**Bench robot arm with gripper: product brief**

**Who and why**
- Research labs, colleges and small workshops order from our catalogue. They want a six-axis collaborative arm that works beside people, moving bottles, boxes and jars.
- They have no robot engineer. It must arrive ready to use, with gripper, distance sensor and camera.

**Work**
- Reach 500 mm; payload 3 kg at the tool flange, tooling included, held outstretched for as long as a program needs.
- Grips pieces 30 to 85 mm wide, up to 1 kg.
- Repeats a position within ±0.2 mm.
- Base, shoulder and elbow at least 150°/s; wrist joints at least 300°/s.
- Elbow travel at least 145° each way, other joints at least 300°. The last joint turns endlessly with the tooling's leads connected.

**Safety and service**
- ISO 10218-1 and ISO/TS 15066.
- If power fails at rest, the fingertips may sink no more than 30 mm. A trapped person can be freed without power.
- A technician can change a joint's electronics without taking the arm apart.

**Surroundings**
- Indoor bench, dust and splashes: IP64 for the arm itself.
- One person lifts it into place: at most 14 kg with tooling.

**Must fit**
- Bench plate: four M6 screws and two 5 mm pins on a 110 mm circle.
- Tools: ISO 9409-1-50-4-M6, and an eight-pin M8 socket giving 24 V at 0.6 A.
- Our control box: 48 V, 250 W, 6.3 A fuse, two-wire serial bus.

**Business**
- 3,000 a year, at a middle price: cost matters, but not before safety.
- We have machining, sheet metal, printing, electronics and assembly in house. Foundries, moulders, press shops, forgers, extruders, platers, and makers of gears, motors and springs supply us.

**Design reasoning**

**What the outstretched arm asks**

I set 243.65 mm from shoulder to elbow, 213.25 mm from elbow to wrist 1, and 85.35 mm on to the last axis. Straight out, that axis is 542 mm from the shoulder. The tool flange stands another 81.9 mm off, square to the 85.35, so it can reach 456.9 + √(85.35² + 81.9²) = 575 mm. There 3 kg alone asks 3 × 9.81 × 0.575 = 17 Nm of the shoulder.

With the arm's own weight I estimate 40 Nm at the shoulder, 20 at the elbow and 6 at wrist 1. The brief lets the arm hold this without end, so these are continuous torques.

**Six joints from three modules**

Each joint is a closed module with its own gear, motor, brake, encoders and drive board. I could put the elbow's motor and gear at the shoulder and drive it by belt. They weigh 0.54 kg, so this saves 0.54 × 9.81 × 0.244 = 1.3 Nm, and costs a belt drive that no other joint shares.

One module size for all joints fails. A large gear and motor weigh 0.87 kg, a small set 0.32 kg. Three large sets in the wrist would add at least 3 × 0.55 × 9.81 × 0.457 = 7 Nm at the shoulder, which has about 1 Nm to spare. So there are two large modules (Ø88 barrel), one medium (Ø76) and three small (Ø64).

**Gears without play**

A planetary reducer with 5 arcminutes of play would let the flange wander 0.8 mm at 575 mm. Strain wave gears at 101:1 avoid that. Each has a crossed roller bearing, so a single bearing carries the tilting load.

| Module | Motor, Nm | Held at joint, Nm | Gravity (estimate), Nm | Peak, Nm |
|---|---|---|---|---|
| Large | 0.55 | 41 | 40 | 56 |
| Medium | 0.30 | 22 | 20 | 28 |
| Small | 0.12 | 9 | 6 | 12 |

The held torque is motor × 101 × 0.75 efficiency. The elbow gets a frame 17 gear, because I expect a frame 14 to bear a mean of only about 11 Nm. At 180°/s the motors turn at 3,030 rpm, and at the wrists' 360°/s at 6,060 rpm.

An optical disc reads the rotor. A magnetic ring reads the output through a tube that runs back inside the hollow rotor shaft. The arm therefore knows each joint's angle within a turn at switch-on; the controller must remember which turn it is. The difference between the two readings, with the motor current, serves to detect contact.

**A brake that needs one watt**

A spring-closed disc brake on the shoulder's rotor, with two faces at 15 mm radius and friction of 0.2, needs 40/101/(2 × 0.2 × 0.015) = 66 N, which a coil must lift all day. I use a pin instead. A spring of under 1 N lifts it between the arms of a star on the rotor, and a small solenoid holds it down at 1 W.

The large and medium stars have eight arms, so their joints move at most 45/101 = 0.45° before they are caught. The small rotors turn twice as fast, and pass the pin as often with four arms, which catch within 90/101 = 0.9°. With the arm straight, shoulder, elbow and wrist 1 together let the fingertips sink ((686 + 443)/2 + 229) × 0.0156 = 12 mm before the pins catch. Four arms on every star would give 21 mm, which the stars' slip could double to 42 mm, and fail.

The star is clamped between friction faces, so that it slips when the pin stops a fast rotor. A shim chosen on the test stand sets the slip, which I estimate at 80 to 110, 45 to 60 and 15 to 20 Nm at the joints. With the cap off, a finger on the solenoid's plunger frees the joint.

**Housings and connections**

Six housings an arm make 18,000 a year, so they are die cast in aluminium A380. Draft is 1.5°, and the seats for seal, gear, bearing plate, stator and rear bearing are bored in line. The elbow bend's curved inside cannot be drawn from a die, so it is poured in A356 round a sand core.

The arm tubes are turned from 6061-T6 with a 5 mm wall. If 40 Nm acted along the whole 132 mm of the Ø66 upper tube, it would bend by 40,000 × 132/(69,000 × 449,000) = 0.00017 rad, under 0.1 mm at the flange.

Ten connections share one pattern: a spigot in an H7 socket, a clocking pin, an O-ring and a ring of radial screws under a rubber band. Axial M3 screws outside the barrel would add at least two 5.5 mm heads to its diameter. The radial screws draw the neck onto the spigot, and friction holds it.

Output flanges are turned in stainless steel and rotor shafts in 42CrMo4. Caps are moulded in PC-ABS and close on foam gaskets. A lip seal closes each output.

**Wires through turning joints**

Power and data run from board to board through the hollow shafts. The base link carries 250 W/48 V = 5.2 A, shared by three AWG26 wires a pole. A capsule slip ring small enough for the board's middle carries 2 A, so only the last joint, which feeds the tool board, has one. The other joints twist their wires.

In the wrists 95 mm lie on the axis. I allow a full turn each way, which is 360/0.095 = 3,790° per metre against the 3,950 that I allow the wire. That is a small margin, and it needs a life test.

The tooling's four leads run outside, tied to the tubes. They cross the endless joint through a bought 14-way slip ring round a Ø60 adapter: two ways for supply, four for network, four for USB, three for the sensor and one for screens. A printed stay on the wrist keeps its stator still.

**The tooling**

I buy the gripper: 68 mm stroke, 50 N on both jaws together. The pads open from 26 to 94 mm. With 25 N on each pad, 1 kg needs a friction of 9.81/50 = 0.2, which rubber gives.

Fingers and sensor holders are printed in PETG, so labs can have them altered without a mould. The gripper plate and the sensor arm are laser cut aluminium. The tooling weighs about 1.0 kg, which leaves 2.0 kg of payload.

**Building and opening it**

Each module is assembled and tested alone with its wires threaded. The wave generator goes in after the flexspline and roller bearing, through the flexspline's open end. The arm then grows from the foot: base, shoulder, upper tube, elbow, bend, forearm tube, three wrists, tool flange. Covers and tooling follow.

To change a board, three screws release the cap and three the board. In the first five joints a slit grommet and a window in the board let the bus plug pass, so the link stays whole. In the last, the slip ring is bonded to the board and its leads run on to the tool board, so the tool flange must come off too.

**Check against the brief**

- Reach: met, 542 mm at the last axis.
- 3 kg held outstretched: to be tested. The shoulder has 41 Nm for an estimated 40, with the load's centre at the flange; a load whose centre lies further out must be lighter.
- Gripping 30 to 85 mm: met, 26 to 94 mm. 1 kg: to be tested on wet pieces and in fast moves, which ask more friction than the 0.2 at rest.
- ±0.2 mm: to be tested.
- Speed: rated 180 and 360°/s; to be tested under load. The supply cannot give all joints full torque at full speed together. Beside people, the speed cap may hold them below the brief's 150 and 300°/s; the buyer must say whether that will do.
- Travel: met by each joint taken alone, with 162° each way at the elbow, where the folded arm meets its shoulder, 360° at the others, and an endless last joint. On a bench, the upper arm meets the bench top before the shoulder has turned that far. Wrist 2 can swing the gripper's long side against wrist 1, which programs must avoid and the controller blocks while a hand still has room between them, lest it crush one. Near the wrists' ends the outside leads bend to about R17 and twist almost a turn, so programs that go there often will wear them out. Wider loops at wrists 1 and 2 have to be worked out and tested for life.
- Sinking at power loss: to be tested, also for catching at full speed. It is 12 mm until the pins catch, and the stars then slip before the arm stands still: without gear friction the shoulder's by up to 40/(80 − 40) = 1 times its fall, so up to 2 × ((686 + 443)/2 + 229) × 0.0156 = 25 mm in all. That leaves 5 mm for the fall while the pins rise, which the slip can double too, so this fall may be 5/2 = 2.5 mm at most.
- Freeing without power: missed in an emergency, because the cap must come off first, which takes time. Someone must also hold the arm, because a freed joint can drop. Each cap needs a sealed button over the plunger, sunk so that a knock cannot drop the arm; let go, it brakes again. In the wrists the braked plunger ends 3 mm under the cap's top, so it has to be worked out how button, seal and sink find room there.
- ISO 10218-1 and ISO/TS 15066: to be tested. There is no torque sensor, so contact is only estimated. The controller caps speed at what measured contact forces allow.
- Electronics changed in place: met at five joints, missed at the last wrist, where the tool flange must come off. The slip ring must be clipped in and the hole in the wrists' boards widened to pass over it, with larger grommets. The clip has to be worked out, and so has the room for a wider hole beside the socket that feeds the ring.
- IP64: to be tested.
- Mass: 11.9 kg estimated against 14; to be weighed.
- Bench plate: met, with four 6.6 mm holes for M6 and two 5 mm pin holes on a 110 mm circle. Tool flange: met, with four M6 threads on a 50 mm circle, a Ø31.5 recess and a 6 mm pin hole.
- M8 tool socket: missed with the supplied tooling on, because the slip ring's fixed neck passes just in front of it as the tool turns. It is free once that is removed. Can the buyer accept that? Its 24 V at 0.6 A is to be tested.
- Control box: to be tested. The controller limits the arm to 5.2 A even in bursts, which is 5.2 × 48 = 250 W and stays under the 6.3 A fuse. Bursts of 9 A for seconds would ask 9 × 48 = 432 W of a 250 W box. Moves that want more than 5.2 A therefore go slower.
- Ready to use on arrival: missed so far. Gripper and sensor need a 24 V supply of their own for 0.5 + 0.02 = 0.52 A, so one for 1 A must be packed with the arm; it isn't among the parts yet. A first start by someone who is no robot engineer is to be tested.
- Middle price: not costed. Gears, motors, castings and slip rings have to be quoted before release.

The model that follows has neither the cap buttons, nor the clipped slip ring with its boards and grommets, nor the wider lead loops, nor the 24 V supply. I hold its release for these, and for the buyer's answers on the tool socket and the speed beside people.

design.py (build123d, millimetres) builds the pieces and their assembly, and ends with product, the parts list, where each made piece names the folder of its shop programs. Its other words: bodies: what moves as one, the first standing still; joins: how the copies of a body hold; joints: a tree, each at 0 in the pose drawn; stops: copies that meet at the end of a range; couples: gears, screws, belts and cables; followers: pushed along until they touch; springs: their two ends; order: each copy with the way it comes from, and how far; show: about six seconds of the product at work; stands: false if it is held, hung or bolted down; mounted: what a wall, door or bench holds; yearly: how many are made in a year; spec: the ratings, loads, sizes and flows of such a product; drives: what moves each axis; tools: tool points with their payload; harnesses: wires and cables with their ends, holds and runs, cut to length; tolerances: datums, sizes and fits that matter, by piece. Part 1 of 4:

FILE: design.py
"""Six-axis collaborative arm, 500 mm reach and 3 kg payload, with a parallel gripper, a distance sensor and a camera.

Each axis is a servo module in one of three sizes. A module's pieces share one frame: z runs along the axis toward
the cap, x out of the side port, and the origin lies where the two cross. Neighbours meet spigot in socket, clocked
by a pin, sealed by an O-ring and held by a ring of radial screws under a flat rubber ring.
"""
import math
from dataclasses import dataclass
from functools import cache

from build123d import *


# Distances between the axes
SHOULDER_HEIGHT = 151.9
UPPER_ARM = 243.65
ELBOW_STEP = 92.85
FOREARM = 213.25
FLANGE_DROP = 81.9

FOOT_TURN = 117
BASE, SHOULDER, ELBOW, WRIST_1, WRIST_2, WRIST_3 = 93, -63, 62.5, -83.5, -93, 150
TRAVEL = 360
ELBOW_TRAVEL = 162  # the module is rated for 360 each way like the others, but the folded arm meets its own shoulder here

# Fits and edges
PLAY = 0.02  # on the radius, off the inner piece
SPIGOT_PLAY, NOSE_PLAY, PILOT_PLAY = 0.01, 0.06, 0.005
PRESS, BEARING_PRESS = 0.02, 0.005  # on the radius
LEAD_IN = 0.4
DRAFT = 1.5
TAPER = math.tan(math.radians(DRAFT))
CAST_STOCK = 0.5
PITCH = {2: 0.4, 2.5: 0.45, 3: 0.5, 4: 0.7, 6: 1}
SHAFT_PITCH, SHAFT_CHAMFER, SHAFT_RUN_OUT = 0.75, 0.6, 1.2  # fine threads of the rotor shafts
TUBE_PITCH, TUBE_CHAMFER, TUBE_RUN_OUT = 0.5, 0.3, 0.8  # and of the wire tubes
TAP_LEAD = 0.6  # their chamfers start so far short of the tap's tip
CLEARANCE = {2.5: 2.9, 3: 3.4, 4: 4.5, 6: 6.6}

# Connections
JOINT_GAP = 1
FLAT_RING_T, FLAT_RING_STRETCH = 2.1, 0.6
SLIDE_RING_T = 0.8
NECK_SCREW_L = 8
CLOCK_PIN_D, CLOCK_PIN_L, CLOCK_SLOT_W = 3, 6, 3.1
NECK_SEAL_CORD, NECK_SEAL_FITTED, NECK_SEAL_STRETCH, NECK_GROOVE_W = 1, 0.8, 1.025, 1.4
NOSE_STEP, NOSE_L, NOSE_LAND, NOSE_GAP, NOSE_LEAD = 1, 3.5, 1, 0.2, 0.7  # the seal's bore has a lead-in of 30 degrees

# Inside every module; a lift is a height above the deck
RATIO, EFFICIENCY = 101, 0.75
SEAL_W, SEAL_SUNK = 3, 0.4
SPLINE_LIP_W, SPLINE_LIP_H = 1.2, 1.8
FLANGE_WEB = 3
WIRE_TUBE_WALL, WIRE_TUBE_THREAD = 1.5, 4
PLATE_T, PLATE_LIP = 2.5, 1
END_WINDING = 4
DECK_T, DECK_LIP = 3, 1.5
PRELOAD_H, PRELOAD_SQUEEZE = 1.2, 0.4
COLUMN_ANGLES, COLUMN_W, COLUMN_THREAD, COLUMN_DRILL = (60, 180, 300), 5.5, 7, 8.5
MOUNT_ANGLES, MOUNT_W, MOUNT_SCREW = (90, 210, 270), 5, 2.5  # the columns carry the cap alone, and the mounts the board alone
LEAD_WINDOW_W = 11
BRAKE_ANGLE, BRAKE_RIB_W, BRAKE_STROKE = 120, 7, 2.5
BRAKE_PIN_D, BRAKE_STEM, BRAKE_HOLE, BRAKE_HEAD_D, BRAKE_HEAD_H, BRAKE_PIN_FILLET = 4, 16, 20.5, 7, 2.5, 0.5
STOP_AT, STOP_D, STOP_L, STOP_HEAD_D, STOP_HEAD_H, STOP_THREAD = (2, 5.4), 4, BRAKE_HEAD_H + BRAKE_STROKE, 7, 1.8, 4.5
FLUTE_W, FLUTE_REACH, FLUTE_ROOF = 4.5, 5, 5  # cores out the rib under the stop
BRAKE_SPRING_D, BRAKE_SPRING_WIRE, BRAKE_SPRING_FREE, BRAKE_SPRING_COILS = 3.5, 0.25, 11, 11  # 0.42 N braked, 0.68 N released
STAR_LIFT, STAR_T, STAR_ARM_W = 3.3, 1.5, 4
SHIM_T, FRICTION_SPRING_H, FRICTION_SQUEEZE = 1.2, 2, 0.9
FRICTION_SPRING_LIFT = STAR_LIFT + STAR_T + SHIM_T
HUB_LIFT, HUB_THREAD_TOP, HUB_TOP, HUB_HOLE_D, HUB_HOLE_L = 1.8, 6, 12.8, 2.5, 3
TUBE_BEARING_W = 4
TUBE_BEARING_LIFT = HUB_TOP - TUBE_BEARING_W
DISC_LIFT, DISC_T = 12.2, 1  # 1.9 under its optical reader
RING_LIFT, RING_PLATE_T, RING_MAGNET_T = 13.2, 0.8, 0.7  # 0.4 under its magnetic reader
BOARD_LIFT, BOARD_T, BOARD_HOLE, BOARD_BORE = 16, 1.6, 3.2, 9
MOUNT_HOLE, MOUNT_COLLAR_H, POST_NOTCH_W = 3.5, 1.2, 7.2
PLUG_WINDOW, PLUG_WINDOW_ANGLE = (10.6, 5.8), 45  # passes a JST PHD 2x4 housing, 9.8 x 5
SOLENOID_D, SOLENOID_L, SOLENOID_PATTERN_R, SOLENOID_THREAD, PLUNGER_D, PLUNGER_L, PUSH_ROD_D = 12, 14, 4, 3, 5, 6, 2
SOLENOID_OHMS = 100
SOLENOID_HOLES = {"pin": 1, "screw": 2.2, "rod": 3}
SOLENOID_PIN_ANGLES, SOLENOID_SCREW_ANGLES = (0, 180), (90, 270)
GROMMET_D, GROMMET_BORE, GROMMET_TAIL, GROMMET_GRIP = 11.5, 2.8, 12.5, 2.5
BUSH_WALL, BUSH_L, BUSH_LIP, BUSH_MOUTH_R, BUSH_PRESS = 1, 3.5, 2, 3, 0.045
GUARD_T, GUARD_H, GUARD_DRAFT, GUARD_EYE_R = 1.4, 13, 0.6, 3
TIE_Y, TIE_LIFT, TIE_BAR_W, TIE_SLOT_W, PLUG_TAIL, GROMMET_LOOP = 8, 9, 3, 2, 34, 27
SADDLE_W, SADDLE_H, SADDLE_SLOT = 9.5, 4, (2.8, 1.5)
SLIP_RING_D, SLIP_RING_H, SLIP_RING_STUB = 12.4, 9, 8
BUS_PINS = 3 * ["+48V", "GND"] + ["BUS_A", "BUS_B"]
BUS_WIRE, BUS_COUPLING = "AWG26 PTFE flex", "Nano-Fit 2x4"

# Caps
CAP_WALL, CAP_BEAD, CAP_BEAD_H, CAP_WELL_D, CAP_FLOOR = 2.2, 1.1, 3, 6.2, 1.8
GASKET_T, GASKET_FITTED, GASKET_W = 2, 1.4, 2.2  # closed-cell EPDM
CAP_LIP_IN, CAP_LIP_H, CAP_LIP_PLAY, DECK_IN = 1.5, 2.5, 0.15, 3.9
CAP_WASHER_T = 0.5

# Foot: four 6.6 holes on a 110 circle and two 5 H7 locating holes
FOOT_R, FOOT_RIM_H, FOOT_CONE_TOP, FOOT_BORE_R = 64, 19, 77, 37.5
FOOT_BOLT_R, FOOT_POCKET_D, FOOT_SEAT_H, FOOT_PIN_D, FOOT_PIN_DEPTH = 55, 12, 14, 5, 8
FOOT_MOUTH_D, FOOT_MOUTH_H = 14, 25.5
FOOT_PIN_ANGLES = (90, 270)
BASE_CABLE_D = 7
COVER_R, COVER_T, COVER_RECESS, COVER_SCREW_R = 49, 2, 4, 43
FOOT_SEAL_R, FOOT_SEAL_CORD, FOOT_SEAL_FITTED = 40, 1.5, 1.15
GLAND_D, GLAND_H, GLAND_FLAT, GLAND_THREAD, GLAND_SPOT_D, EARTH_X = 16, 14, 61.5, 11, 24, -18

# Tubes and elbow bend
UPPER_TUBE_R, FOREARM_TUBE_R, TUBE_WALL = 33, 27, 5
FOREARM_TWIST = 180  # between the clocking pins at its two ends
BEND_PORT, BEND_WALL, BEND_STOCK = 47, 4, 1

# Tool flange: ISO 9409-1-50-4-M6
TOOL_R, TOOL_BOLT_R, TOOL_RECESS_D, TOOL_RECESS, TOOL_PIN_D, TOOL_PIN_DEPTH = 31.5, 25, 31.5, 6, 6, 7
TOOL_THREAD, TOOL_DRILL, TOOL_MOUTH_D, TOOL_FLOOR = 9.6, 11.5, 7.6, 14
TOOL_SOCKET_D, TOOL_SOCKET_H, TOOL_FLAT, TOOL_FLAT_W = 8, 24, 30, 12
TOOL_PINS = [("AI2", "white"), ("AI3", "brown"), ("DI1", "green"), ("DI0", "yellow"), ("+24V", "grey"), ("DO1", "pink"), ("DO0", "blue"), ("GND", "red")]
TOOL_BUS_PINS = ["+48V_TOOL", "GND", "BUS_A", "BUS_B"]
TOOL_BOARD_SOCKETS = {"J1": (0, -8), "J2": (0, 7)}
TOOL_BOARD_R, TOOL_BOARD_SCREW_R, TOOL_BOARD_ANGLES = 25, 21, (0, 180)
TOOL_LEDGE_R, TOOL_RELIEF_W, TOOL_RELIEF_DEPTH, TOOL_LAND_ANGLE = TOOL_BOARD_SCREW_R - 3, 10, 1, 25
TOOL_RELIEFS = [(a + TOOL_LAND_ANGLE, a + 180 - TOOL_LAND_ANGLE) for a in TOOL_BOARD_ANGLES]

# Tooling, measured from the tool flange's face, with z up into the wrist
ADAPTER_H, TOOL_PLATE_T, TOOL_PLATE_L = 17, 5, 92
GRIPPER_TOP = -ADAPTER_H - TOOL_PLATE_T
# The feed-through is a through-bore slip ring round the adapter, which takes the outside leads across the endless axis
FEED_BORE, FEED_ROTOR_R, FEED_R, FEED_SPLIT, FEED_TOP, FEED_GAP = 60, 31.8, 34, -11.3, -0.5, 0.3
BRUSH_BOX_W, BRUSH_BOX_LOW, INLET_X, INLET_T, INLET_TOP = 14, -9.5, 46, 11, 74
OUTLET_W, OUTLET_AT, OUTLET_LEAN = 12, (17, -59, 15), 40
STAY_ANGLE, STAY_T, STAY_LOW, STAY_H, STAY_PAD_T = 292, 4, 43, 16, 3
GRIPPER_L, GRIPPER_W, GRIPPER_H, GRIPPER_BEVEL = 123, 40, 37, 19
GRIPPER_SCREWS = [(x, y) for x in (-39, 39) for y in (-13, 13)]
SEAM, GRIPPER_SEAM_H, SENSOR_CAP_H = 0.4, 3, 3
GUIDE_L, GUIDE_W, GUIDE_H = 116, 32, 24
GUIDE_TOP = GRIPPER_TOP - GRIPPER_H
JAW_IN, JAW_OUT, JAW_TOP, JAW_END, JAW_RANGE = 10, 20, -86, -102, (-7, 27)
END_SCREWS, CARRIAGE_SCREWS = [(y, GUIDE_TOP + 7) for y in (-14, 14)], [(-17, GUIDE_TOP - 11), (2, GUIDE_TOP - 17)]
PINION_R = 4
FINGER_W, FINGER_T, FINGER_TOP, FINGER_LEDGE, FINGER_END, PAD_T = 24, 9, -88, -112, -131, 2
PAD_L, PAD_W, PAD_RIBS, PAD_GROOVE_R = FINGER_LEDGE - FINGER_END - 0.5, FINGER_W - 1, 6, 0.5
FINGER_SCREWS = [(-6, -94), (6, -94)]
PLUG_Z, PLUG_YS, PLUG_H, PLUG_RISE = -30, (-8, 8), 8, 25
ARM_X, ARM_T, ARM_TOP, ARM_LOW, ARM_END = 26.5, 2.5, 12.5, -29, -128
ARM_ROOT, ARM_BEND_R, ARM_RELIEF, ARM_TOE_R, ARM_SCREWS, TONGUE_Y = -28, 2.5, 2.5, 3, [(36.5, -34.5), (44.5, -34.5)], -41
ARM_BEND_Z, ARM_TOE = -ADAPTER_H - ARM_BEND_R, ARM_SCREWS[-1][0] + 5
ANGLE_T, ANGLE_W, ANGLE_L, ANGLE_H, ANGLE_LOW = 4.5, 38, 37.5, 42, -32.5
ANGLE_SCREWS = [(-120, -12), (-97, -12)]
SENSOR_X, SENSOR_Y, SENSOR_FACE, SENSOR_D, SENSOR_L = 48.5, -111, -45, 18, 48
CLAW_Y, CLAW_T, CHEEK_END, CHEEK_PEAK, CHEEK_TOP = -54, 6, -89, 22, 16
CLAW_BACK = [(39, CHEEK_TOP, 2), (46, -3, 20), (47, -22, 20), (54, -35.5, 5), (50, -41, 4), (49.5, -46, 8), (45, -52.5, 6), (23, -52.5, 12), (15, -50, 1.2), (20, -44, 1)]  # x, z, radius
CLAW_THROAT, CLAW_JAW, CLAW_PLAY = 37.5, -44, 0.2
HOLDER_SCREWS, LEAD_TIE_AT, LEAD_TIE_SLOPE = [(-73, 4), (-73, -14)], (38, -3), 40
BLADE_SCREWS = ANGLE_SCREWS + HOLDER_SCREWS
CAMERA_FRONT, CAMERA_BACK, CAMERA_TOP, CAMERA_BUTTON = -82, -60, -30, (22, -76, -35.5)
CAMERA_HEAD = [(24, CAMERA_TOP, 2.5), (22, -35, 4), (18.5, -40, 4), (19.5, -45.5, 4), (27, -49, 6), (45, -44, 4), (44, CAMERA_TOP, 3)]  # x, z, radius
LENS_AT, LENS_D, LENS_TILT = (36.5, -72, -47.5), 23, 14
CAMERA_LUG = [(37, -54, 5), (50, -54, 7), (52, -45, 4), (50, -41, 2), (54, -37, 4), (52, CAMERA_TOP, 3)]  # x, z, radius
CAMERA_NECK_X, CAMERA_LUG_T, CAMERA_LEAD_X, CAMERA_LEAD_D = 24, 6.5, 30.5, 3
KNOB_X, KNOB_Z, KNOB_D, KNOB_H, KNOB_LOBE_R, KNOB_TURN = 48, -35.5, 20, 5.5, 3.6, -3
KNOB_THREAD, KNOB_SCREW_L, KNOB_SCREW_FLATS, KNOB_SCREW_HEAD, LUG_FLOOR = 4.6, 12, 7, 2.8, 2
GRIPPER_NUT_L, SENSOR_NUT_L, SENSOR_PLUG_H, SENSOR_PLUG_REACH, SENSOR_PLUG_TURN = 13, 10, 8, 32, -15
GRIPPER_NUT_D, GRIPPER_NUT_WAIST = 10.5, (6, 8.5)
LEAD_MOUNT_W, LEAD_MOUNT_H = 12.5, 3.5
LEAD_MOUNTS_AT = [(290, -32, 215), (95, 20, 215), (165, 9, 15)]  # angle round the barrel, height, and heading of the leads
GRIPPER_LEAD_D, SENSOR_LEAD_D = 4.4, 5
BUNDLE_R, UPPER_TIE_AT, FORE_TIES_AT, UPPER_WIND, FORE_WIND = 5, (103, 110), [(72, 125), (92, 110)], 29, 23

UP = (Align.CENTER, Align.CENTER, Align.MIN)
DOWN = (Align.CENTER, Align.CENTER, Align.MAX)


@dataclass(frozen=True)
class Size:
    """One size of joint module. Heights are measured along the axis from the side port's centre line."""
    name: str
    radius: float  # barrel
    out: float  # down to the housing's output face
    port: float  # out to the end of the side port
    neck: float  # length of a connection, and width of its flat ring
    blend: float  # between barrel and port
    rim: float  # up to the middle of the slanted rim
    slant: float
    top: float  # up to the top of the cap
    crown: float  # between the cap's flank and its top
    neck_screw: float
    neck_screws: int
    frame: int  # strain wave gear
    pitch_r: float
    spline_r: float
    spline_w: float
    roller_w: float
    roller_d: float
    brim_t: float
    screw: float
    gear_screws: int
    gear_screw_l: float
    output_screws: int
    output_screw_l: float
    output_screw_r: float
    stator_r: float
    stator_l: float
    slots: int
    rotor_r: float
    shaft_d: int
    bearing: int
    bearing_r: float
    bearing_w: float
    tube_bearing: int
    tube_bearing_r: float
    post_l: float  # between deck and cap
    preload_strip: float
    friction_strip: float
    friction_turns: int
    star_arms: int  # the small rotors turn twice as fast, and pass the brake pin as often with half the arms
    motor_nm: float
    peak: float
    speed: float

    rated = property(lambda s: math.floor(s.motor_nm * RATIO * EFFICIENCY))  # what the motor holds without end; the gears bear a mean of 49, 39 and about 9 N m
    clutch_r = property(lambda s: s.shaft_r + 2.5)
    star_bore_r = property(lambda s: s.clutch_r + 0.1)
    shim_r = property(lambda s: 1.4 * s.clutch_r)
    ring_r = property(lambda s: s.shaft_r + 7.25)
    magnet_track_r = property(lambda s: {15: 11.24, 20: 13.48}[s.shaft_d])  # one for each shaft diameter
    code_track_r = property(lambda s: s.shaft_r + 10)
    disc_bore_r = property(lambda s: s.shaft_r + 8)
    disc_r = property(lambda s: s.shaft_r + 12)
    port_r = property(lambda s: s.radius - 0.5)
    neck_r = property(lambda s: s.radius - 1.8)
    socket_r = property(lambda s: s.radius - 5)
    socket_depth = property(lambda s: s.neck + 0.5)
    nose_depth = property(lambda s: s.socket_depth + NOSE_L)
    spigot_l = property(lambda s: s.nose_depth - NOSE_GAP)
    nose_r = property(lambda s: s.socket_r - NOSE_STEP)
    throat_r = property(lambda s: s.nose_r - CAST_STOCK)
    groove_r = property(lambda s: s.nose_r - NECK_SEAL_FITTED)
    groove_at = property(lambda s: s.spigot_l - NOSE_LAND - NECK_GROOVE_W / 2)
    collar_r = property(lambda s: s.socket_r + 1.5)
    gear_r = property(lambda s: s.radius - 3)
    seal_r = property(lambda s: s.gear_r - 4)
    seal_seat_r = property(lambda s: s.gear_r + 1)
    gear_screw_r = property(lambda s: s.gear_r - s.screw - 0.2)
    plate_r = property(lambda s: s.stator_r + 2.5)
    shaft_r = property(lambda s: s.shaft_d / 2)
    tip_r = property(lambda s: s.shaft_r - SHAFT_CHAMFER)
    tube_r = property(lambda s: s.shaft_r - 2.5)
    tube_thread_r = property(lambda s: s.tube_r - 0.5)
    passage_r = property(lambda s: s.tube_r - WIRE_TUBE_WALL)
    column_r = property(lambda s: s.radius - 7)
    brake_r = property(lambda s: s.stator_r + 3)
    guard_r = property(lambda s: s.brake_r - 0.7)
    board_r = property(lambda s: s.radius - 3.6)
    board_flat = property(lambda s: s.radius - 12)
    mate = property(lambda s: -s.out - JOINT_GAP)
    gear_face = property(lambda s: -s.out + SEAL_W + s.screw + 1)
    spline_end = property(lambda s: s.gear_face - s.spline_w)
    tube_end = property(lambda s: s.mate - s.spigot_l + BUSH_L + 1)
    web = property(lambda s: s.gear_face + s.roller_w + s.brim_t)
    web_top = property(lambda s: s.gear_face + s.gear_screw_l)
    front_bearing = property(lambda s: s.web + PLATE_LIP)
    stator_low = property(lambda s: s.front_bearing + s.bearing_w + 0.5)
    stator_top = property(lambda s: s.stator_low + s.stator_l)
    magnet_low = property(lambda s: s.stator_low + END_WINDING - 1)
    rear_bearing = property(lambda s: s.stator_top + 0.8)
    deck = property(lambda s: s.rear_bearing + s.bearing_w + PRELOAD_H + DECK_LIP)
    deck_stands_out = property(lambda s: s.deck > s.rim - s.radius * math.tan(math.radians(s.slant)))
    board_top = property(lambda s: s.deck + BOARD_LIFT + BOARD_T)
    post_top = property(lambda s: s.deck + s.post_l)


LARGE = Size("Large", radius=44, out=58.35, port=60.5, neck=9, blend=6, rim=29, slant=20, top=52, crown=7, neck_screw=3, neck_screws=10,
             frame=20, pitch_r=25.4, spline_r=32, spline_w=7.5, roller_w=16.5, roller_d=3, brim_t=2.5,
             screw=3, gear_screws=12, gear_screw_l=25, output_screws=12, output_screw_l=16, output_screw_r=29,
             stator_r=30, stator_l=20, slots=18, rotor_r=17, shaft_d=20, bearing=6804, bearing_r=16, bearing_w=7,
             tube_bearing=6702, tube_bearing_r=10.5, post_l=38, preload_strip=0.7, friction_strip=0.6, friction_turns=2, star_arms=8, motor_nm=0.55, peak=56, speed=180)
MEDIUM = Size("Medium", radius=38, out=41, port=51, neck=7, blend=5, rim=23.5, slant=22, top=54, crown=3.5, neck_screw=2.5, neck_screws=8,
              frame=17, pitch_r=21.6, spline_r=27, spline_w=6.5, roller_w=12.5, roller_d=2.5, brim_t=2,
              screw=2.5, gear_screws=12, gear_screw_l=20, output_screws=12, output_screw_l=16, output_screw_r=24.5,
              stator_r=25, stator_l=19, slots=12, rotor_r=14, shaft_d=15, bearing=6802, bearing_r=12, bearing_w=5,
              tube_bearing=6700, tube_bearing_r=7.5, post_l=32, preload_strip=0.5, friction_strip=0.4, friction_turns=3, star_arms=8, motor_nm=0.3, peak=28, speed=180)
SMALL = Size("Small", radius=32, out=40.35, port=44, neck=7, blend=4.5, rim=32.5, slant=8, top=52, crown=7, neck_screw=2.5, neck_screws=6,
             frame=11, pitch_r=14, spline_r=20.5, spline_w=5, roller_w=9, roller_d=3, brim_t=2,
             screw=2.5, gear_screws=6, gear_screw_l=16, output_screws=6, output_screw_l=12, output_screw_r=17.5,
             stator_r=19, stator_l=21, slots=12, rotor_r=12, shaft_d=15, bearing=6802, bearing_r=12, bearing_w=5,
             tube_bearing=6700, tube_bearing_r=7.5, post_l=32, preload_strip=0.5, friction_strip=0.4, friction_turns=1, star_arms=4, motor_nm=0.12, peak=12, speed=360)

FOOT_H = SHOULDER_HEIGHT + LARGE.mate
UPPER_TUBE_L = UPPER_ARM - LARGE.port - MEDIUM.port
BEND_H = ELBOW_STEP + MEDIUM.mate
FOREARM_TUBE_L = FOREARM - BEND_PORT - SMALL.port
TOOL_H = FLANGE_DROP + SMALL.mate


# ---------------------------------------------------------------- outlines and patterns

def bevel(r, z, size=LEAD_IN):
    """A chamfered corner of an outline."""
    return r, z, size, "chamfer"


def radius(r, z, size):
    """A rounded corner of an outline."""
    return r, z, size, "round"


def trace(corners):
    """An outline with its corners broken, as (point, centre of the arc that ends there or None)."""
    steps = []
    for k, corner in enumerate(corners):
        here = Vector(corner[:2])
        if len(corner) == 2:
            steps.append((here, None))
            continue
        back, on = ((Vector(corners[i % len(corners)][:2]) - here).normalized() for i in (k - 1, k + 1))
        size, half = corner[2], math.radians(back.get_angle(on)) / 2
        leg = size if corner[3] == "chamfer" else size / math.tan(half)
        centre = None if corner[3] == "chamfer" else here + (back + on).normalized() * (size / math.sin(half))
        steps += [(here + back * leg, None), (here + on * leg, centre)]
    return steps


def outline(corners, plane=Plane.XZ):
    """The face inside an outline; on the XZ plane it is a half section to revolve."""
    steps, edges = trace(corners), []
    for (start, _), (end, centre) in zip(steps, steps[1:] + steps[:1]):
        if centre is not None:
            middle = centre + ((start + end) / 2 - centre).normalized() * (end - centre).length
            edges.append(Edge.make_three_point_arc(start, middle, end))
        elif (end - start).length > 1e-6:
            edges.append(Edge.make_line(start, end))
    return plane * Face(Wire(edges))


def ring(inner, outer, low, high, edge=0):
    """The half section of a plain ring."""
    corners = [(inner, low), (outer, low), (outer, high), (inner, high)]
    return outline([bevel(r, z, edge) if edge and r else (r, z) for r, z in corners])


def turned(profile):
    """The half section between an outside and an inside, both listed upward."""
    outside, inside = profile
    return outline(outside + inside[::-1])


def around(r, z, angles):
    return [Rot(Z=a) * Pos(r, 0, z) for a in angles]


def spaced(count, first=0.5):
    return [(k + first) * 360 / count for k in range(count)]


def radial(r, z, angles):
    """Places on a cylinder, each with its z axis pointing outward."""
    return [place * Rot(Y=90) for place in around(r, z, angles)]


def neck_screw_places(s):
    """In a connection's frame: the origin at the neck's end, z out of the socket, x toward the clocking slot."""
    return radial(s.neck_r, 0.1 - s.neck / 2, spaced(s.neck_screws))


def clock_pin_place(s):
    return radial(s.neck_r - 0.2, -s.neck / 2, [0])[0]


def gear_screw_angles(s):
    return spaced(s.gear_screws, 0)


def side_port(reach):
    return Plane((reach, 0, 0), x_dir=(0, 0, 1), z_dir=(1, 0, 0)).location


def rim_plane(s, lift=0):
    return Plane(Pos(Z=s.rim) * Rot(Y=-s.slant)).offset(lift)


def rim_plug(s, rows):
    """A body that is round about the axis and lies along the slanted rim; each row is a lift above the rim and a depth under the barrel's skin."""
    stretch = 1 / math.cos(math.radians(s.slant))
    with BuildPart() as plug:
        for lift, inset in rows:
            with BuildSketch(Plane(Pos(Z=lift * stretch) * rim_plane(s).location)):
                Ellipse((s.radius - inset) * stretch, s.radius - inset)
        loft(ruled=True)
    return plug.part


def brake_stop_place(s):
    return Rot(Z=BRAKE_ANGLE) * Pos(s.brake_r, 0, s.deck) * Pos(*STOP_AT)


FLIP = Rot(X=180)


def blind_hole(d, depth, thread=0, thread_depth=0, mouth=0):
    """A drilled hole from z = 0 downward, with its point, its thread and its countersunk mouth."""
    with BuildPart() as hole:
        revolve(outline([(0, 0), (d / 2, 0), (d / 2, -depth), (0, -depth - 0.3 * d)]), Axis.Z)
        if thread:
            Cylinder(thread / 2, thread_depth, align=DOWN)
        if mouth:
            revolve(outline([(0, 0), (mouth / 2, 0), (0, -mouth / 2)]), Axis.Z)
    return hole.part


def tapped_hole(d, thread_depth, depth, mouth=0):
    return blind_hole(d - PITCH[d], depth, d, thread_depth, mouth)


def clock_slot_depth(s):
    return s.neck / 2 + CLOCK_PIN_D / 2 + 0.2


def socket(s, end):
    """From the floor of the seal's bore, over its lead-in, to the mouth. The O-ring passes the screw holes and the slot without touching them."""
    step = end - s.socket_depth
    return [(s.nose_r, end - s.nose_depth), (s.nose_r, step - NOSE_LEAD), (s.nose_r + LEAD_IN, step), (s.socket_r, step), bevel(s.socket_r, end)]


@cache
def socket_cut(s):
    """What machining takes from a connection's outer half: neck, socket, seal bore, countersunk holes and clocking slot."""
    head, hole = 1.12 * s.neck_screw, CLEARANCE[s.neck_screw] / 2
    with BuildPart() as countersunk:
        revolve(outline([(0, 0.4), (head + 0.4, 0.4), (hole, hole - head), (hole, -4), (0, -4)]), Axis.Z)
    with BuildPart() as cut:
        revolve(outline([(0, 1), (s.radius + 1, 1), (s.radius + 1, -s.neck), (s.neck_r, -s.neck), (s.neck_r, 0),
                         *socket(s, 0)[::-1], (0, -s.nose_depth)]), Axis.Z)
        with Locations(neck_screw_places(s)):
            add(countersunk.part)
        with Locations((s.socket_r + 1.5, 0, 0)):
            Box(6, CLOCK_SLOT_W, clock_slot_depth(s), align=DOWN)
    return cut.part


@cache
def spigot_cut(s):
    """The O-ring's groove, the tapped holes and the blind pin hole of a connection's inner half."""
    with BuildPart() as holes:
        revolve(ring(s.groove_r, s.socket_r, -s.groove_at - NECK_GROOVE_W / 2, -s.groove_at + NECK_GROOVE_W / 2), Axis.Z)
        with Locations(neck_screw_places(s)):
            Cylinder(s.neck_screw / 2, NECK_SCREW_L + 2, align=DOWN)
        add(clock_pin_place(s) * blind_hole(CLOCK_PIN_D, CLOCK_PIN_L))
    return holes.part


def spigot(s, shoulder, sense=-1):
    """From the nose, which carries the O-ring in a groove, to the shoulder. The spigot is guided in its socket before the ring meets its bore."""
    r, nose, step = s.socket_r - SPIGOT_PLAY, s.nose_r - NOSE_PLAY, shoulder + sense * (s.spigot_l - NOSE_L)
    return [bevel(nose, shoulder + sense * s.spigot_l, 0.3), (nose, step), bevel(r, step), (r, shoulder)]


def neck_seal(s):
    """As it sits in its groove, stretched by 3 to 4%; the bore squeezes it by a fifth."""
    with BuildPart() as part:
        Torus(s.groove_r + NECK_SEAL_CORD / 2, NECK_SEAL_CORD / 2)
    return part.part


# ---------------------------------------------------------------- housings and caps

def deck_drum(s):
    """Bounds the deck and its ribs where they rise past the low side of the rim, into the cap"""
    r, tall = s.radius - DECK_IN, s.deck + CAST_STOCK
    with BuildPart() as drum:
        Cone(r + TAPER * tall, r, tall, align=UP)
    return drum.part


@cache
def housing_skin(s, stock=0):
    """The T of barrel and side port, blended where they meet and cut off at the slanted rim."""
    with BuildPart() as skin:
        with Locations((0, 0, -s.out - stock)):
            Cylinder(s.radius, s.out + s.top + 20, rotation=(0, 0, 180), align=UP)
        Cylinder(s.port_r, s.port + stock, rotation=(0, 90, 0), align=UP)
        fillet(skin.edges().filter_by(lambda e: e.geom_type not in (GeomType.LINE, GeomType.CIRCLE)), s.blend)
        split(bisect_by=rim_plane(s), keep=Keep.BOTTOM)
        if s.deck_stands_out:
            add(deck_drum(s))
    return skin.part


@cache
def gear_room(s):
    """As cast from the output end: the rooms of gear, motor and rear bearing"""
    low, roof = -s.out - 2, s.deck - DECK_T
    gear, motor, seat = s.gear_r - 0.3, s.stator_r - 0.3, s.bearing_r - CAST_STOCK
    lip = s.deck - DECK_LIP - CAST_STOCK
    with BuildPart() as room:
        revolve(outline([(0, low), (gear, low), radius(gear - TAPER * (s.web - low), s.web - CAST_STOCK, 0.8),
                         (motor, s.web - CAST_STOCK), radius(motor - TAPER * (roof - s.web), roof, 1),
                         radius(s.bearing_r + 2.6, roof, 1), (s.bearing_r + 2.2, s.rear_bearing), (seat + 0.2, s.rear_bearing),
                         (seat - 0.2, lip), (s.bearing_r - 1.8, lip), (s.bearing_r - 2, s.deck + CAST_STOCK), (0, s.deck + CAST_STOCK)]), Axis.Z)
        with BuildSketch(Plane.XY.offset(s.web - 1)):
            with Locations(Rot(Z=BRAKE_ANGLE) * Pos(s.brake_r + FLUTE_REACH, STOP_AT[1])):
                RectangleRounded(3 * FLUTE_REACH, FLUTE_W, 1.5, align=(Align.MAX, Align.CENTER))
        extrude(amount=s.deck - FLUTE_ROOF - s.web + 1, taper=DRAFT)
    return room.part


def barrel_inside_r(s, z):
    return s.radius - 3.9 + TAPER * (z - s.web_top)


@cache
def cap_room(s):
    """As cast from the cap's end: the room above the deck and round the motor sleeve, less the ribs of columns, mounts and brake,
    and the rebate for the cap's lip"""
    deck, high = s.deck + CAST_STOCK, s.top + 10
    tall, sill = deck - s.web_top + 1, s.stator_top - END_WINDING - 0.5
    sleeve = s.stator_r + 2.2
    rebate = rim_plug(s, [(-CAP_LIP_H - 0.5, CAP_LIP_IN), (CAP_LIP_H + 0.5, CAP_LIP_IN - 2 * CAP_LIP_PLAY)])
    with BuildPart() as room:
        revolve(outline([(0, deck), (sleeve, deck), radius(sleeve + TAPER * tall, s.web_top, 1.5),
                         radius(barrel_inside_r(s, s.web_top), s.web_top, 1.5), (barrel_inside_r(s, high), high), (0, high)]), Axis.Z)
        for angle, right, left in [*((a, COLUMN_W / 2, COLUMN_W / 2) for a in COLUMN_ANGLES), *((a, MOUNT_W / 2, MOUNT_W / 2) for a in MOUNT_ANGLES),
                                   (BRAKE_ANGLE, BRAKE_RIB_W / 2, STOP_AT[1] + BRAKE_RIB_W / 2)]:
            rib = [(-right, deck), (left, deck), (left + TAPER * tall, deck - tall), (-right - TAPER * tall, deck - tall)]
            extrude(Rot(Z=angle) * outline(rib, Plane.YZ.offset(s.column_r)), 8, both=True, mode=Mode.SUBTRACT)
        add(rebate - deck_drum(s) if s.deck_stands_out else rebate)
        with BuildSketch(Plane.XY.offset(sill)):  # window for the motor's leads, whose block keys the stator
            with Locations((s.stator_r + 0.5, 0)):
                RectangleRounded(7, LEAD_WINDOW_W, 1)
        extrude(amount=s.deck + 2 - sill, taper=-3)
    return room.part


@cache
def port_room(s):
    """As cast from the side port, up to the barrel's inside and the wall round the gear"""
    mouth, high, sill = s.socket_r - 0.3, s.top + 10, s.web_top + 2.5
    floor = s.port - s.socket_depth + CAST_STOCK
    with BuildPart() as room:
        revolve(Rot(Y=90) * outline([(0, 0), (s.throat_r - TAPER * floor, 0), (s.throat_r, floor), (mouth - TAPER * (s.port + 2 - floor), floor),
                                     (mouth, s.port + 2), (0, s.port + 2)]), Axis.X)
        revolve(Rot(Z=180) * outline([(0, -s.out), (s.radius - 0.3, -s.out), (s.radius - 0.3, sill - 0.5),
                                      (barrel_inside_r(s, sill), sill), (barrel_inside_r(s, high), high), (0, high)]), Axis.Z, mode=Mode.SUBTRACT)
    return room.part


def housing_seats(s):
    """Radius, mouth and floor of the seats that are bored in line: lip seal, gear, bearing plate, stator, rear bearing."""
    seal_stop = -s.out + SEAL_SUNK + SEAL_W
    return [(s.seal_seat_r, -s.out, seal_stop), (s.gear_r, seal_stop, s.web), (s.plate_r, s.web, s.web + PLATE_T),
            (s.stator_r, s.web + PLATE_T, s.stator_top - END_WINDING), (s.bearing_r, s.rear_bearing, s.deck - DECK_LIP)]


def housing(s):
    with BuildPart() as part:
        add(housing_skin(s))
        for room in (gear_room(s), cap_room(s), port_room(s)):
            add(room, mode=Mode.SUBTRACT)
        for r, mouth, floor in housing_seats(s):
            revolve(outline([(0, mouth), (r + LEAD_IN, mouth), (r, mouth + LEAD_IN), (r, floor), (0, floor)]), Axis.Z, mode=Mode.SUBTRACT)
        revolve(ring(0, s.bearing_r - DECK_LIP, s.rear_bearing, s.deck + 1), Axis.Z, mode=Mode.SUBTRACT)
        revolve(ring(0, barrel_inside_r(s, s.deck) - 0.2, s.deck, s.deck + 1), Axis.Z, mode=Mode.SUBTRACT)
        with Locations([p * FLIP for p in around(s.gear_screw_r, s.web, gear_screw_angles(s))]):
            add(tapped_hole(s.screw, s.web_top - s.web + 1.5, s.web_top - s.web + 2.5), mode=Mode.SUBTRACT)
        with Locations(*around(s.column_r, s.deck, COLUMN_ANGLES), brake_stop_place(s)):
            add(tapped_hole(3, COLUMN_THREAD, COLUMN_DRILL), mode=Mode.SUBTRACT)
        with Locations(around(s.column_r, s.deck, MOUNT_ANGLES)):
            add(tapped_hole(MOUNT_SCREW, COLUMN_THREAD, COLUMN_DRILL), mode=Mode.SUBTRACT)
        with Locations(around(s.brake_r, s.deck, [BRAKE_ANGLE])):
            add(blind_hole(BRAKE_PIN_D, BRAKE_HOLE, mouth=BRAKE_PIN_D + 2 * LEAD_IN), mode=Mode.SUBTRACT)
        add(side_port(s.port) * socket_cut(s), mode=Mode.SUBTRACT)
    return part.part


def cap_section(s, wall, side, low):
    return outline([(0, low), (side, low), radius(s.radius - 1.3 - wall, s.top - 0.6 - wall, s.crown - wall),
                    radius(s.radius / 3, s.top - wall, 150), (0, s.top - wall)])


@cache
def cap_skin(s):
    """The crowned cap with the bead along its rim and three screw wells, open to the side. Its lip carries the gasket, and passes a push from the side into the housing."""
    with BuildPart() as bead:
        Cone(s.radius + CAP_BEAD + 0.4, s.radius + CAP_BEAD - 0.5, s.top + 5, align=UP)
        split(bisect_by=rim_plane(s, GASKET_FITTED + CAP_BEAD_H), keep=Keep.BOTTOM)
        fillet(bead.faces().sort_by(Axis.Z)[-1].edges(), 1.2)
    with BuildPart() as skin:
        revolve(cap_section(s, 0, s.radius + 1, 0), Axis.Z)
        add(bead.part)
        split(bisect_by=rim_plane(s, GASKET_FITTED), keep=Keep.TOP)
        add(rim_plug(s, [(-CAP_LIP_H, CAP_LIP_IN + CAP_LIP_PLAY + 0.3), (0.6 - CAP_LIP_H, CAP_LIP_IN + CAP_LIP_PLAY), (GASKET_FITTED + 0.5, CAP_LIP_IN)]))
        with BuildSketch(Plane.XY.offset(s.post_top + CAP_FLOOR)):
            with Locations(around(s.column_r + 4, 0, COLUMN_ANGLES)):
                SlotCenterToCenter(8, CAP_WELL_D)
        extrude(amount=s.top - s.post_top, taper=-DRAFT, mode=Mode.SUBTRACT)
    return skin.part


@cache
def cap_hollow(s):
    """The room under the cap, less the wells' bosses, with their screw holes."""
    boss = CAP_WELL_D + 2.8
    with BuildPart() as room:
        revolve(cap_section(s, CAP_WALL, s.radius - CAP_LIP_IN - 1.2, s.rim - s.radius * math.tan(math.radians(s.slant)) - CAP_LIP_H - 0.5), Axis.Z)
        with BuildSketch(Plane.XY.offset(s.post_top)):
            with Locations(around(s.column_r + 4, 0, COLUMN_ANGLES)):
                SlotCenterToCenter(8, boss)
        extrude(amount=s.top - s.post_top, taper=-DRAFT, mode=Mode.SUBTRACT)
        with Locations(around(s.column_r, s.post_top, COLUMN_ANGLES)):
            Cylinder(CLEARANCE[3] / 2, CAP_FLOOR, align=UP)
    return room.part


def cap(s):
    with BuildPart() as part:
        add(cap_skin(s))
        add(cap_hollow(s), mode=Mode.SUBTRACT)
    return part.part


def gasket_outlines(s):
    """Outside and inside: the rim's ellipse as a chain of arcs."""
    stretch, outlines = 1 / math.cos(math.radians(s.slant)), []
    for r in (s.radius - CAP_LIP_IN + GASKET_W, s.radius - CAP_LIP_IN):
        reach, corners = r / math.cos(math.pi / 36), []
        for a in map(math.radians, spaced(36)):
            bend = r * math.hypot(stretch * math.sin(a), math.cos(a)) ** 3 / stretch
            corners.append(radius(stretch * reach * math.cos(a), reach * math.sin(a), 0.9 * bend))
        outlines.append(corners)
    return outlines


def gasket_place(s):
    """On the rim, centred by the cap's lip, which passes through it at a slant."""
    return rim_plane(s).location * Pos(X=GASKET_T / 2 * math.tan(math.radians(s.slant)))


def gasket(s):
    stretch, r = 1 / math.cos(math.radians(s.slant)), s.radius - CAP_LIP_IN + GASKET_W
    with BuildPart() as part:
        with BuildSketch():
            Ellipse(r * stretch, r)
            Ellipse((r - GASKET_W) * stretch, r - GASKET_W, mode=Mode.SUBTRACT)
        extrude(amount=GASKET_T)
    return part.part


def flat_ring(s):
    inner = s.neck_r - FLAT_RING_STRETCH
    with BuildPart() as part:
        revolve(ring(inner, inner + FLAT_RING_T, 0.1 - s.neck, -0.1), Axis.Z)
    return part.part


def slide_ring_radii(s):
    return s.collar_r + 0.1, s.radius - 0.2


def slide_ring(s):
    with BuildPart() as part:
        revolve(ring(*slide_ring_radii(s), 0, SLIDE_RING_T), Axis.Z)
    return part.part


# ---------------------------------------------------------------- made pieces inside a module

def output_flange_profile(s):
    """From the spigot's end up to the seal land; and the two faces, each from the rim inward."""
    top, end, floor, dish = -s.out + SEAL_W + 0.6, s.mate - s.spigot_l, s.spline_end - FLANGE_WEB, s.spline_end - 0.7
    pilot, core = s.spline_r + PILOT_PLAY, s.tube_thread_r - TUBE_PITCH / 2
    outside = [*spigot(s, s.mate), (s.collar_r, s.mate), (s.collar_r, -s.out), (s.seal_r, -s.out), bevel(s.seal_r, top)]
    gear_side = [bevel(pilot, top), (pilot, s.spline_end), (s.pitch_r + 1, s.spline_end), (s.pitch_r + 1, dish), bevel(s.tube_r, dish),
                 (s.tube_r, s.tube_end + WIRE_TUBE_THREAD), (core, s.tube_end + WIRE_TUBE_THREAD), (core, s.tube_end), (s.passage_r, s.tube_end)]
    port_side = [(s.socket_r - 5.5, end), (s.socket_r - 5.5, floor), (s.tube_r + 3, floor), (s.tube_r + 3, end),
                 bevel(s.passage_r + BUSH_WALL, end, 0.3), (s.passage_r + BUSH_WALL, end + BUSH_L), (s.passage_r, end + BUSH_L)]
    return outside, gear_side, port_side


def output_flange(s):
    outside, gear_side, port_side = output_flange_profile(s)
    with BuildPart() as part:
        revolve(outline(outside + gear_side + port_side[::-1]), Axis.Z)
        revolve(ring(0, s.tube_thread_r, s.tube_end + TUBE_RUN_OUT, s.tube_end + WIRE_TUBE_THREAD), Axis.Z, mode=Mode.SUBTRACT)
        with PolarLocations(s.output_screw_r, s.output_screws, 180 / s.output_screws):
            Hole(CLEARANCE[s.screw] / 2)
        add(Pos(Z=s.mate) * spigot_cut(s), mode=Mode.SUBTRACT)
    return part.part


def wire_bush(s):
    """Lines the mouth of the wire passage, so that the wires turn over a plastic bell and not over metal; z = 0 is the spigot's end."""
    bore, seat, rim, high = s.passage_r - 0.3, s.passage_r + BUSH_WALL + BUSH_PRESS, s.passage_r + BUSH_MOUTH_R + 1, BUSH_L - 0.5
    with BuildPart() as part:
        revolve(outline([radius(bore, -BUSH_LIP, BUSH_MOUTH_R), radius(rim - 0.1, -BUSH_LIP, 1), (rim, 0), radius(seat, 0, 0.3), bevel(seat, high, 0.3), (bore - 0.1, high)]), Axis.Z)
    return part.part


def wire_tube_thread(s):
    return s.tube_end + TUBE_RUN_OUT + TAP_LEAD, s.tube_end + WIRE_TUBE_THREAD + TUBE_PITCH


def wire_tube_profile(s):
    """A hollow screw with the output's encoder ring under its head. It goes in from the cap's end through its bearing in the
    encoder hub, is centred by the output flange's pilot, and stops on the lip there; it unscrews for service."""
    (start, end), head = wire_tube_thread(s), s.deck + RING_LIFT + RING_PLATE_T
    tip, shank, top = s.tube_thread_r - TUBE_CHAMFER, s.tube_r - PILOT_PLAY, head + RING_MAGNET_T
    outside = [(tip, s.tube_end), (tip, start), (s.tube_thread_r, start + TUBE_CHAMFER), (s.tube_thread_r, end + TUBE_RUN_OUT),
               (shank, end + TUBE_RUN_OUT + LEAD_IN), (shank, head), (s.tube_r + 0.8, head), (s.tube_r + 0.8, top)]
    return outside, [(s.passage_r, s.tube_end), radius(s.passage_r, top, 1)]


def wire_tube(s):
    with BuildPart() as part:
        revolve(turned(wire_tube_profile(s)), Axis.Z)
    return part.part


def rotor_shaft_thread(s):
    return s.deck + HUB_THREAD_TOP - TAP_LEAD, s.deck + HUB_LIFT - SHAFT_PITCH


def rotor_shaft_profile(s):
    """From the front: seats of wave generator and front bearing, the magnet rotor's shoulder and seat, rear seat, thread and pilot of the encoder hub."""
    low, high, (start, end) = s.spline_end + 0.5, s.deck + TUBE_BEARING_LIFT - 0.2, rotor_shaft_thread(s)
    cam, seat, shoulder, tip, bore = s.shaft_r - 0.5 + PRESS, s.shaft_r + 1.3 - PLAY, s.shaft_r + 2.1, s.tip_r - PILOT_PLAY, s.tube_r + 0.5
    journal, cam_stop, front_stop = s.shaft_r + BEARING_PRESS, s.gear_face + 3, s.front_bearing + s.bearing_w
    outside = [bevel(cam, low, 0.3), (cam, cam_stop), bevel(journal, cam_stop, 0.2), (journal, front_stop), (seat, front_stop), (seat, front_stop + 1.5),
               (shoulder, front_stop + 1.5), (shoulder, s.magnet_low), (seat, s.magnet_low), bevel(seat, s.rear_bearing, 0.3),
               (journal, s.rear_bearing), (journal, end), (s.shaft_r, end), (s.shaft_r, start - SHAFT_CHAMFER), (tip, start), bevel(tip, high, 0.2)]
    return outside, [(bore, low), (bore, high)]


def rotor_shaft(s):
    with BuildPart() as part:
        revolve(turned(rotor_shaft_profile(s)), Axis.Z)
    return part.part


def bearing_plate_profile(s):
    """Pressed into the housing, down to the floor of its seat."""
    rim, boss, back, high = s.plate_r + PRESS, s.bearing_r + 2.5, s.web + PLATE_T, s.front_bearing + s.bearing_w
    face = s.web + 0.1  # never proud of its seat, so that the flexspline's brim lies flat
    outside = [bevel(rim, face, 0.3), bevel(rim, back, 0.3), (boss, back), bevel(boss, high)]
    inside = [(s.bearing_r - 1.5, face), (s.bearing_r - 1.5, s.front_bearing), (s.bearing_r, s.front_bearing), bevel(s.bearing_r, high)]
    return outside, inside


def bearing_plate(s):
    with BuildPart() as part:
        revolve(turned(bearing_plate_profile(s)), Axis.Z)
    return part.part


def thrust_collar_profile(s):
    """The brake star's lower friction face, which the encoder hub clamps on the rear bearing's inner ring; z = 0 is the deck."""
    low, bore, recess = -DECK_LIP - PRELOAD_H, s.shaft_r + PLAY, s.clutch_r + 0.3
    outside = [(s.shaft_r + 1.3, low), (s.shaft_r + 1.3, 0.6), (s.shim_r, 0.6), (s.shim_r, STAR_LIFT)]
    return outside, [bevel(bore, low, 0.3), (bore, HUB_LIFT), (recess, HUB_LIFT), (recess, STAR_LIFT)]


def thrust_collar(s):
    with BuildPart() as part:
        revolve(turned(thrust_collar_profile(s)), Axis.Z)
    return part.part


def brake_star_outline(s):
    tip, root, half, corners = s.brake_r - 1.9, 1.2 * s.shim_r, STAR_ARM_W / 2, []
    for angle in spaced(s.star_arms, 0):
        for x, y, r in ((root, -half - 1.5, 2), (tip, -half, 0.8), (tip, half, 0.8), (root, half + 1.5, 2)):
            point = Vector(x, y).rotate(Axis.Z, angle)
            corners.append(radius(point.X, point.Y, r))
    return corners


def brake_star(s):
    with BuildPart() as part:
        extrude(outline(brake_star_outline(s), Plane.XY), STAR_T, dir=(0, 0, 1))
        Hole(s.star_bore_r)
    return part.part

def encoder_hub_profile(s):
    """The rotor's lock nut, tightened to 5 N m on the thrust collar. Its barrel guides the brake star and sets the friction spring's
    height; its top carries the motor's code disc and the wire tube's bearing; z = 0 is the deck."""
    barrel, roof, rim, pilot = s.clutch_r - PLAY, FRICTION_SPRING_LIFT + FRICTION_SPRING_H, s.disc_r - 1.5, s.disc_bore_r - PLAY
    core, lip, seat = s.shaft_r - SHAFT_PITCH / 2, HUB_THREAD_TOP + SHAFT_RUN_OUT, s.tube_bearing_r - BEARING_PRESS
    outside = [bevel(barrel, HUB_LIFT, 0.3), (barrel, roof), (s.shim_r, roof), (s.shim_r, DISC_LIFT - 1.2), (rim, DISC_LIFT - 1.2),
               (rim, DISC_LIFT), (pilot, DISC_LIFT), bevel(pilot, HUB_TOP, 0.2)]
    inside = [(core, HUB_LIFT), (core, lip), (s.tip_r, lip), (s.tip_r, TUBE_BEARING_LIFT), (seat, TUBE_BEARING_LIFT), bevel(seat, HUB_TOP, 0.3)]
    return outside, inside


def spanner_hole_places(s):
    return around(s.shim_r - 3, HUB_TOP, (0, 180))


def encoder_hub(s):
    with BuildPart() as part:
        revolve(turned(encoder_hub_profile(s)), Axis.Z)
        revolve(ring(0, s.shaft_r, HUB_LIFT, HUB_THREAD_TOP), Axis.Z, mode=Mode.SUBTRACT)
        with Locations(spanner_hole_places(s)):
            add(blind_hole(HUB_HOLE_D, HUB_HOLE_L), mode=Mode.SUBTRACT)
    return part.part


def solenoid_places(s, angles):
    return [Rot(Z=BRAKE_ANGLE) * Pos(X=s.brake_r) * p for p in around(SOLENOID_PATTERN_R, 0, angles)]


def solenoid_holes(s):
    return {"pin": solenoid_places(s, SOLENOID_PIN_ANGLES), "screw": solenoid_places(s, SOLENOID_SCREW_ANGLES), "rod": around(s.brake_r, 0, [BRAKE_ANGLE])}


def board_sockets(s):
    """Where the plugs sit, with their pins clear of the encoder ring: the bus through the side port, the bus through the wire tube,
    the motor, and in the wrists the slip ring."""
    inset, spread = (7, 12) if s is LARGE else (4.5, 10)
    return {"J1": (s.board_flat - inset, spread), "J2": (-s.shaft_r - 10, 0), "J3": (s.board_flat - inset, -spread - 1.5), "J5": (2, 10.2)}


def drive_board(s):
    """Located by the collars of its three standoffs. The cap's posts pass its notches without touching, and the bus plug passes its window,
    so that it lifts off with the link left whole."""
    with BuildPart() as part:
        with BuildSketch():
            Circle(s.board_r)
            split(bisect_by=Plane.YZ.offset(s.board_flat), keep=Keep.BOTTOM)  # the wires pass this flat
            Circle(BOARD_BORE / 2, mode=Mode.SUBTRACT)
            RectangleRounded(*PLUG_WINDOW, 1, rotation=PLUG_WINDOW_ANGLE, mode=Mode.SUBTRACT)
            with Locations(around(s.column_r + 4, 0, COLUMN_ANGLES)):
                SlotCenterToCenter(8, POST_NOTCH_W, mode=Mode.SUBTRACT)
            with Locations(around(s.column_r, 0, MOUNT_ANGLES)):
                Circle(MOUNT_HOLE / 2, mode=Mode.SUBTRACT)
            for kind, places in solenoid_holes(s).items():
                with Locations(places):
                    Circle(SOLENOID_HOLES[kind] / 2, mode=Mode.SUBTRACT)
        extrude(amount=BOARD_T)
    return part.part


def tie_bar_place(s, side):
    """On the guard's outer face; z = 0 is the deck."""
    r = s.guard_r + GUARD_T
    return around(r, TIE_LIFT, [side * math.degrees(math.asin(TIE_Y / r))])[0]


def wire_guard(s):
    """A fence between the wires and the brake star and code disc, with a bar for each of two ties. Its eyes slide over two
    of the cap's posts, and the board keeps it down; z = 0 is the deck."""
    reach, slope, eye_h, eye = COLUMN_ANGLES[0], math.tan(math.radians(GUARD_DRAFT)), BOARD_LIFT - 0.1, GUARD_EYE_R + 1.6
    wall = [(s.guard_r, 0), (s.guard_r + GUARD_T, 0), (s.guard_r + GUARD_T - slope * GUARD_H, GUARD_H), (s.guard_r + slope * GUARD_H, GUARD_H)]
    slot = [radius(-TIE_SLOT_W / 2, -2, 0.6), radius(TIE_SLOT_W / 2, -2, 0.6),
            (TIE_SLOT_W / 2 + 0.2, GUARD_H - TIE_LIFT), (-TIE_SLOT_W / 2 - 0.2, GUARD_H - TIE_LIFT)]
    with BuildPart() as part:
        revolve(Rot(Z=3 - reach) * outline(wall), Axis.Z, 2 * (reach - 3))
        with Locations(around(s.column_r, 0, (-reach, reach))):
            Cone(eye, eye - slope * eye_h, eye_h, align=UP)
            Cone(GUARD_EYE_R, GUARD_EYE_R + slope * eye_h, eye_h, align=UP, mode=Mode.SUBTRACT)
        revolve(outline([(s.column_r + 2, 0), (s.radius, 0), (s.radius, eye_h), (s.column_r + 2 - slope * eye_h, eye_h)]), Axis.Z, mode=Mode.SUBTRACT)
        for side in (-1, 1):
            for y in (-1, 1):
                extrude(tie_bar_place(s, side) * Pos(Y=y * (TIE_BAR_W + TIE_SLOT_W) / 2) * outline(slot, Plane.YZ), 3, both=True, mode=Mode.SUBTRACT)
    return part.part


def brake_pin_profile():
    stem = BRAKE_PIN_D / 2 - PLAY
    return [(0, -BRAKE_STEM), bevel(stem, -BRAKE_STEM, 0.3), radius(stem, 0, BRAKE_PIN_FILLET), (BRAKE_HEAD_D / 2, 0),
            bevel(BRAKE_HEAD_D / 2, BRAKE_HEAD_H, 0.2), (0, BRAKE_HEAD_H)]


def make_brake_pin():
    """Hardened, and guided by the housing alone, which takes the star's blow. Drawn released: its head lies on the deck, below the star's arms."""
    with BuildPart() as part:
        revolve(outline(brake_pin_profile()), Axis.Z)
    return part.part


def make_brake_stop():
    """A DIN 923 shoulder screw in the deck. Its head overhangs the brake pin's, and keeps that level with the star when the board is off."""
    top = STOP_L + STOP_HEAD_H
    with BuildPart() as part:
        revolve(outline([(0, -STOP_THREAD), bevel(1.5, -STOP_THREAD, 0.3), (1.5, 0), (STOP_D / 2, 0), (STOP_D / 2, STOP_L), (STOP_HEAD_D / 2, STOP_L),
                         radius(STOP_HEAD_D / 2, top, 0.6), (0, top)]), Axis.Z)
        with Locations((0, 0, top)):
            Box(STOP_HEAD_D, 0.8, 0.9, align=DOWN, mode=Mode.SUBTRACT)
    return part.part


def make_brake_spring():
    with BuildPart() as part:
        revolve(ring(BRAKE_SPRING_D / 2 - BRAKE_SPRING_WIRE, BRAKE_SPRING_D / 2, 0, BRAKE_HOLE - BRAKE_STEM), Axis.Z)
    return part.part


# ---------------------------------------------------------------- bought units inside a module

def roller_race(s, gap):
    """The line between the crossed roller bearing's rings, with the V of its rollers."""
    r, middle, half = s.spline_r + SPLINE_LIP_W + gap, s.gear_face + s.roller_w / 2, s.roller_d / math.sqrt(2)
    return [(r, s.gear_face), (r, middle - half), (r + half, middle), (r, middle + half), (r, s.web - s.brim_t - 0.5)]


def roller_outer_ring(s):
    high = s.web - s.brim_t
    with BuildPart() as part:
        revolve(outline([*roller_race(s, 0.05), (s.spline_r + 2, high), (s.gear_r - PILOT_PLAY, high), bevel(s.gear_r - PILOT_PLAY, s.gear_face, 0.2)]), Axis.Z)
        with Locations(around(s.gear_screw_r, s.web, gear_screw_angles(s))):
            Hole(CLEARANCE[s.screw] / 2)
    return part.part


def roller_inner_ring(s):
    """Its ground lip centres the circular spline, and with that the output flange."""
    bore, pilot, lip = s.pitch_r + 0.8, s.spline_r + PILOT_PLAY, s.gear_face - SPLINE_LIP_H
    with BuildPart() as part:
        revolve(outline([(s.spline_r + SPLINE_LIP_W, lip), *roller_race(s, 0)[1:], (bore, s.web - s.brim_t - 0.5), (bore, s.gear_face),
                         (pilot, s.gear_face), bevel(pilot, lip, 0.3)]), Axis.Z)
        with Locations(around(s.output_screw_r, s.web, spaced(s.output_screws))):
            Hole(s.screw / 2)
    return part.part


def flexspline(s):
    """Hat type: brim, diaphragm and thin toothed skirt. The wave generator enters at the skirt's open end, the only one that can go oval."""
    skirt, wall, under, brim = s.pitch_r - 0.05, 0.45, s.web - s.brim_t, s.pitch_r + 5
    with BuildPart() as part:
        revolve(outline([(skirt, s.spline_end + 0.3), (skirt, under), (s.gear_r - PILOT_PLAY, under), bevel(s.gear_r - PILOT_PLAY, s.web), (brim, s.web),
                         (brim, under + wall), (skirt - wall, under + wall), (skirt - wall, s.spline_end + 0.3)]), Axis.Z)
        with Locations(around(s.gear_screw_r, s.web, gear_screw_angles(s))):
            Hole(CLEARANCE[s.screw] / 2)
    return part.part


def circular_spline(s):
    with BuildPart() as part:
        revolve(ring(s.pitch_r, s.spline_r, s.spline_end, s.gear_face, 0.3), Axis.Z)
        with Locations(around(s.output_screw_r, s.gear_face, spaced(s.output_screws))):
            Hole(CLEARANCE[s.screw] / 2)
    return part.part


def wave_generator(s):
    """Cam, hub and thin ball bearing, with two holes for a pin spanner; its oval of a few tenths is drawn round"""
    rim, bore, low, high = s.pitch_r - 0.55, s.shaft_r - 0.5, s.spline_end + 0.5, s.gear_face
    with BuildPart() as part:
        revolve(outline([(bore, low), bevel(rim, low), bevel(rim, high), (rim - 1, high), (rim - 1, high - 1), (rim - 3, high - 1), (rim - 3, high),
                         (bore + 2, high), (bore + 2, high + 3), (bore, high + 3)]), Axis.Z)
        with Locations([p * FLIP for p in around((bore + rim - 2) / 2, low, (0, 180))]):
            add(blind_hole(HUB_HOLE_D, HUB_HOLE_L - 0.5), mode=Mode.SUBTRACT)
    return part.part


def output_seal(s):
    low, rim = -s.out + SEAL_SUNK, s.seal_seat_r + 0.05
    with BuildPart() as part:
        revolve(outline([(rim, low), (rim, low + SEAL_W), (rim - 1.5, low + SEAL_W), (rim - 1.5, low + 1),
                         (s.seal_r + 1.4, low + 1), (s.seal_r + 0.7, low + 2.6), (s.seal_r - 0.15, low + 2.2), (s.seal_r + 0.6, low)]), Axis.Z)
    return part.part
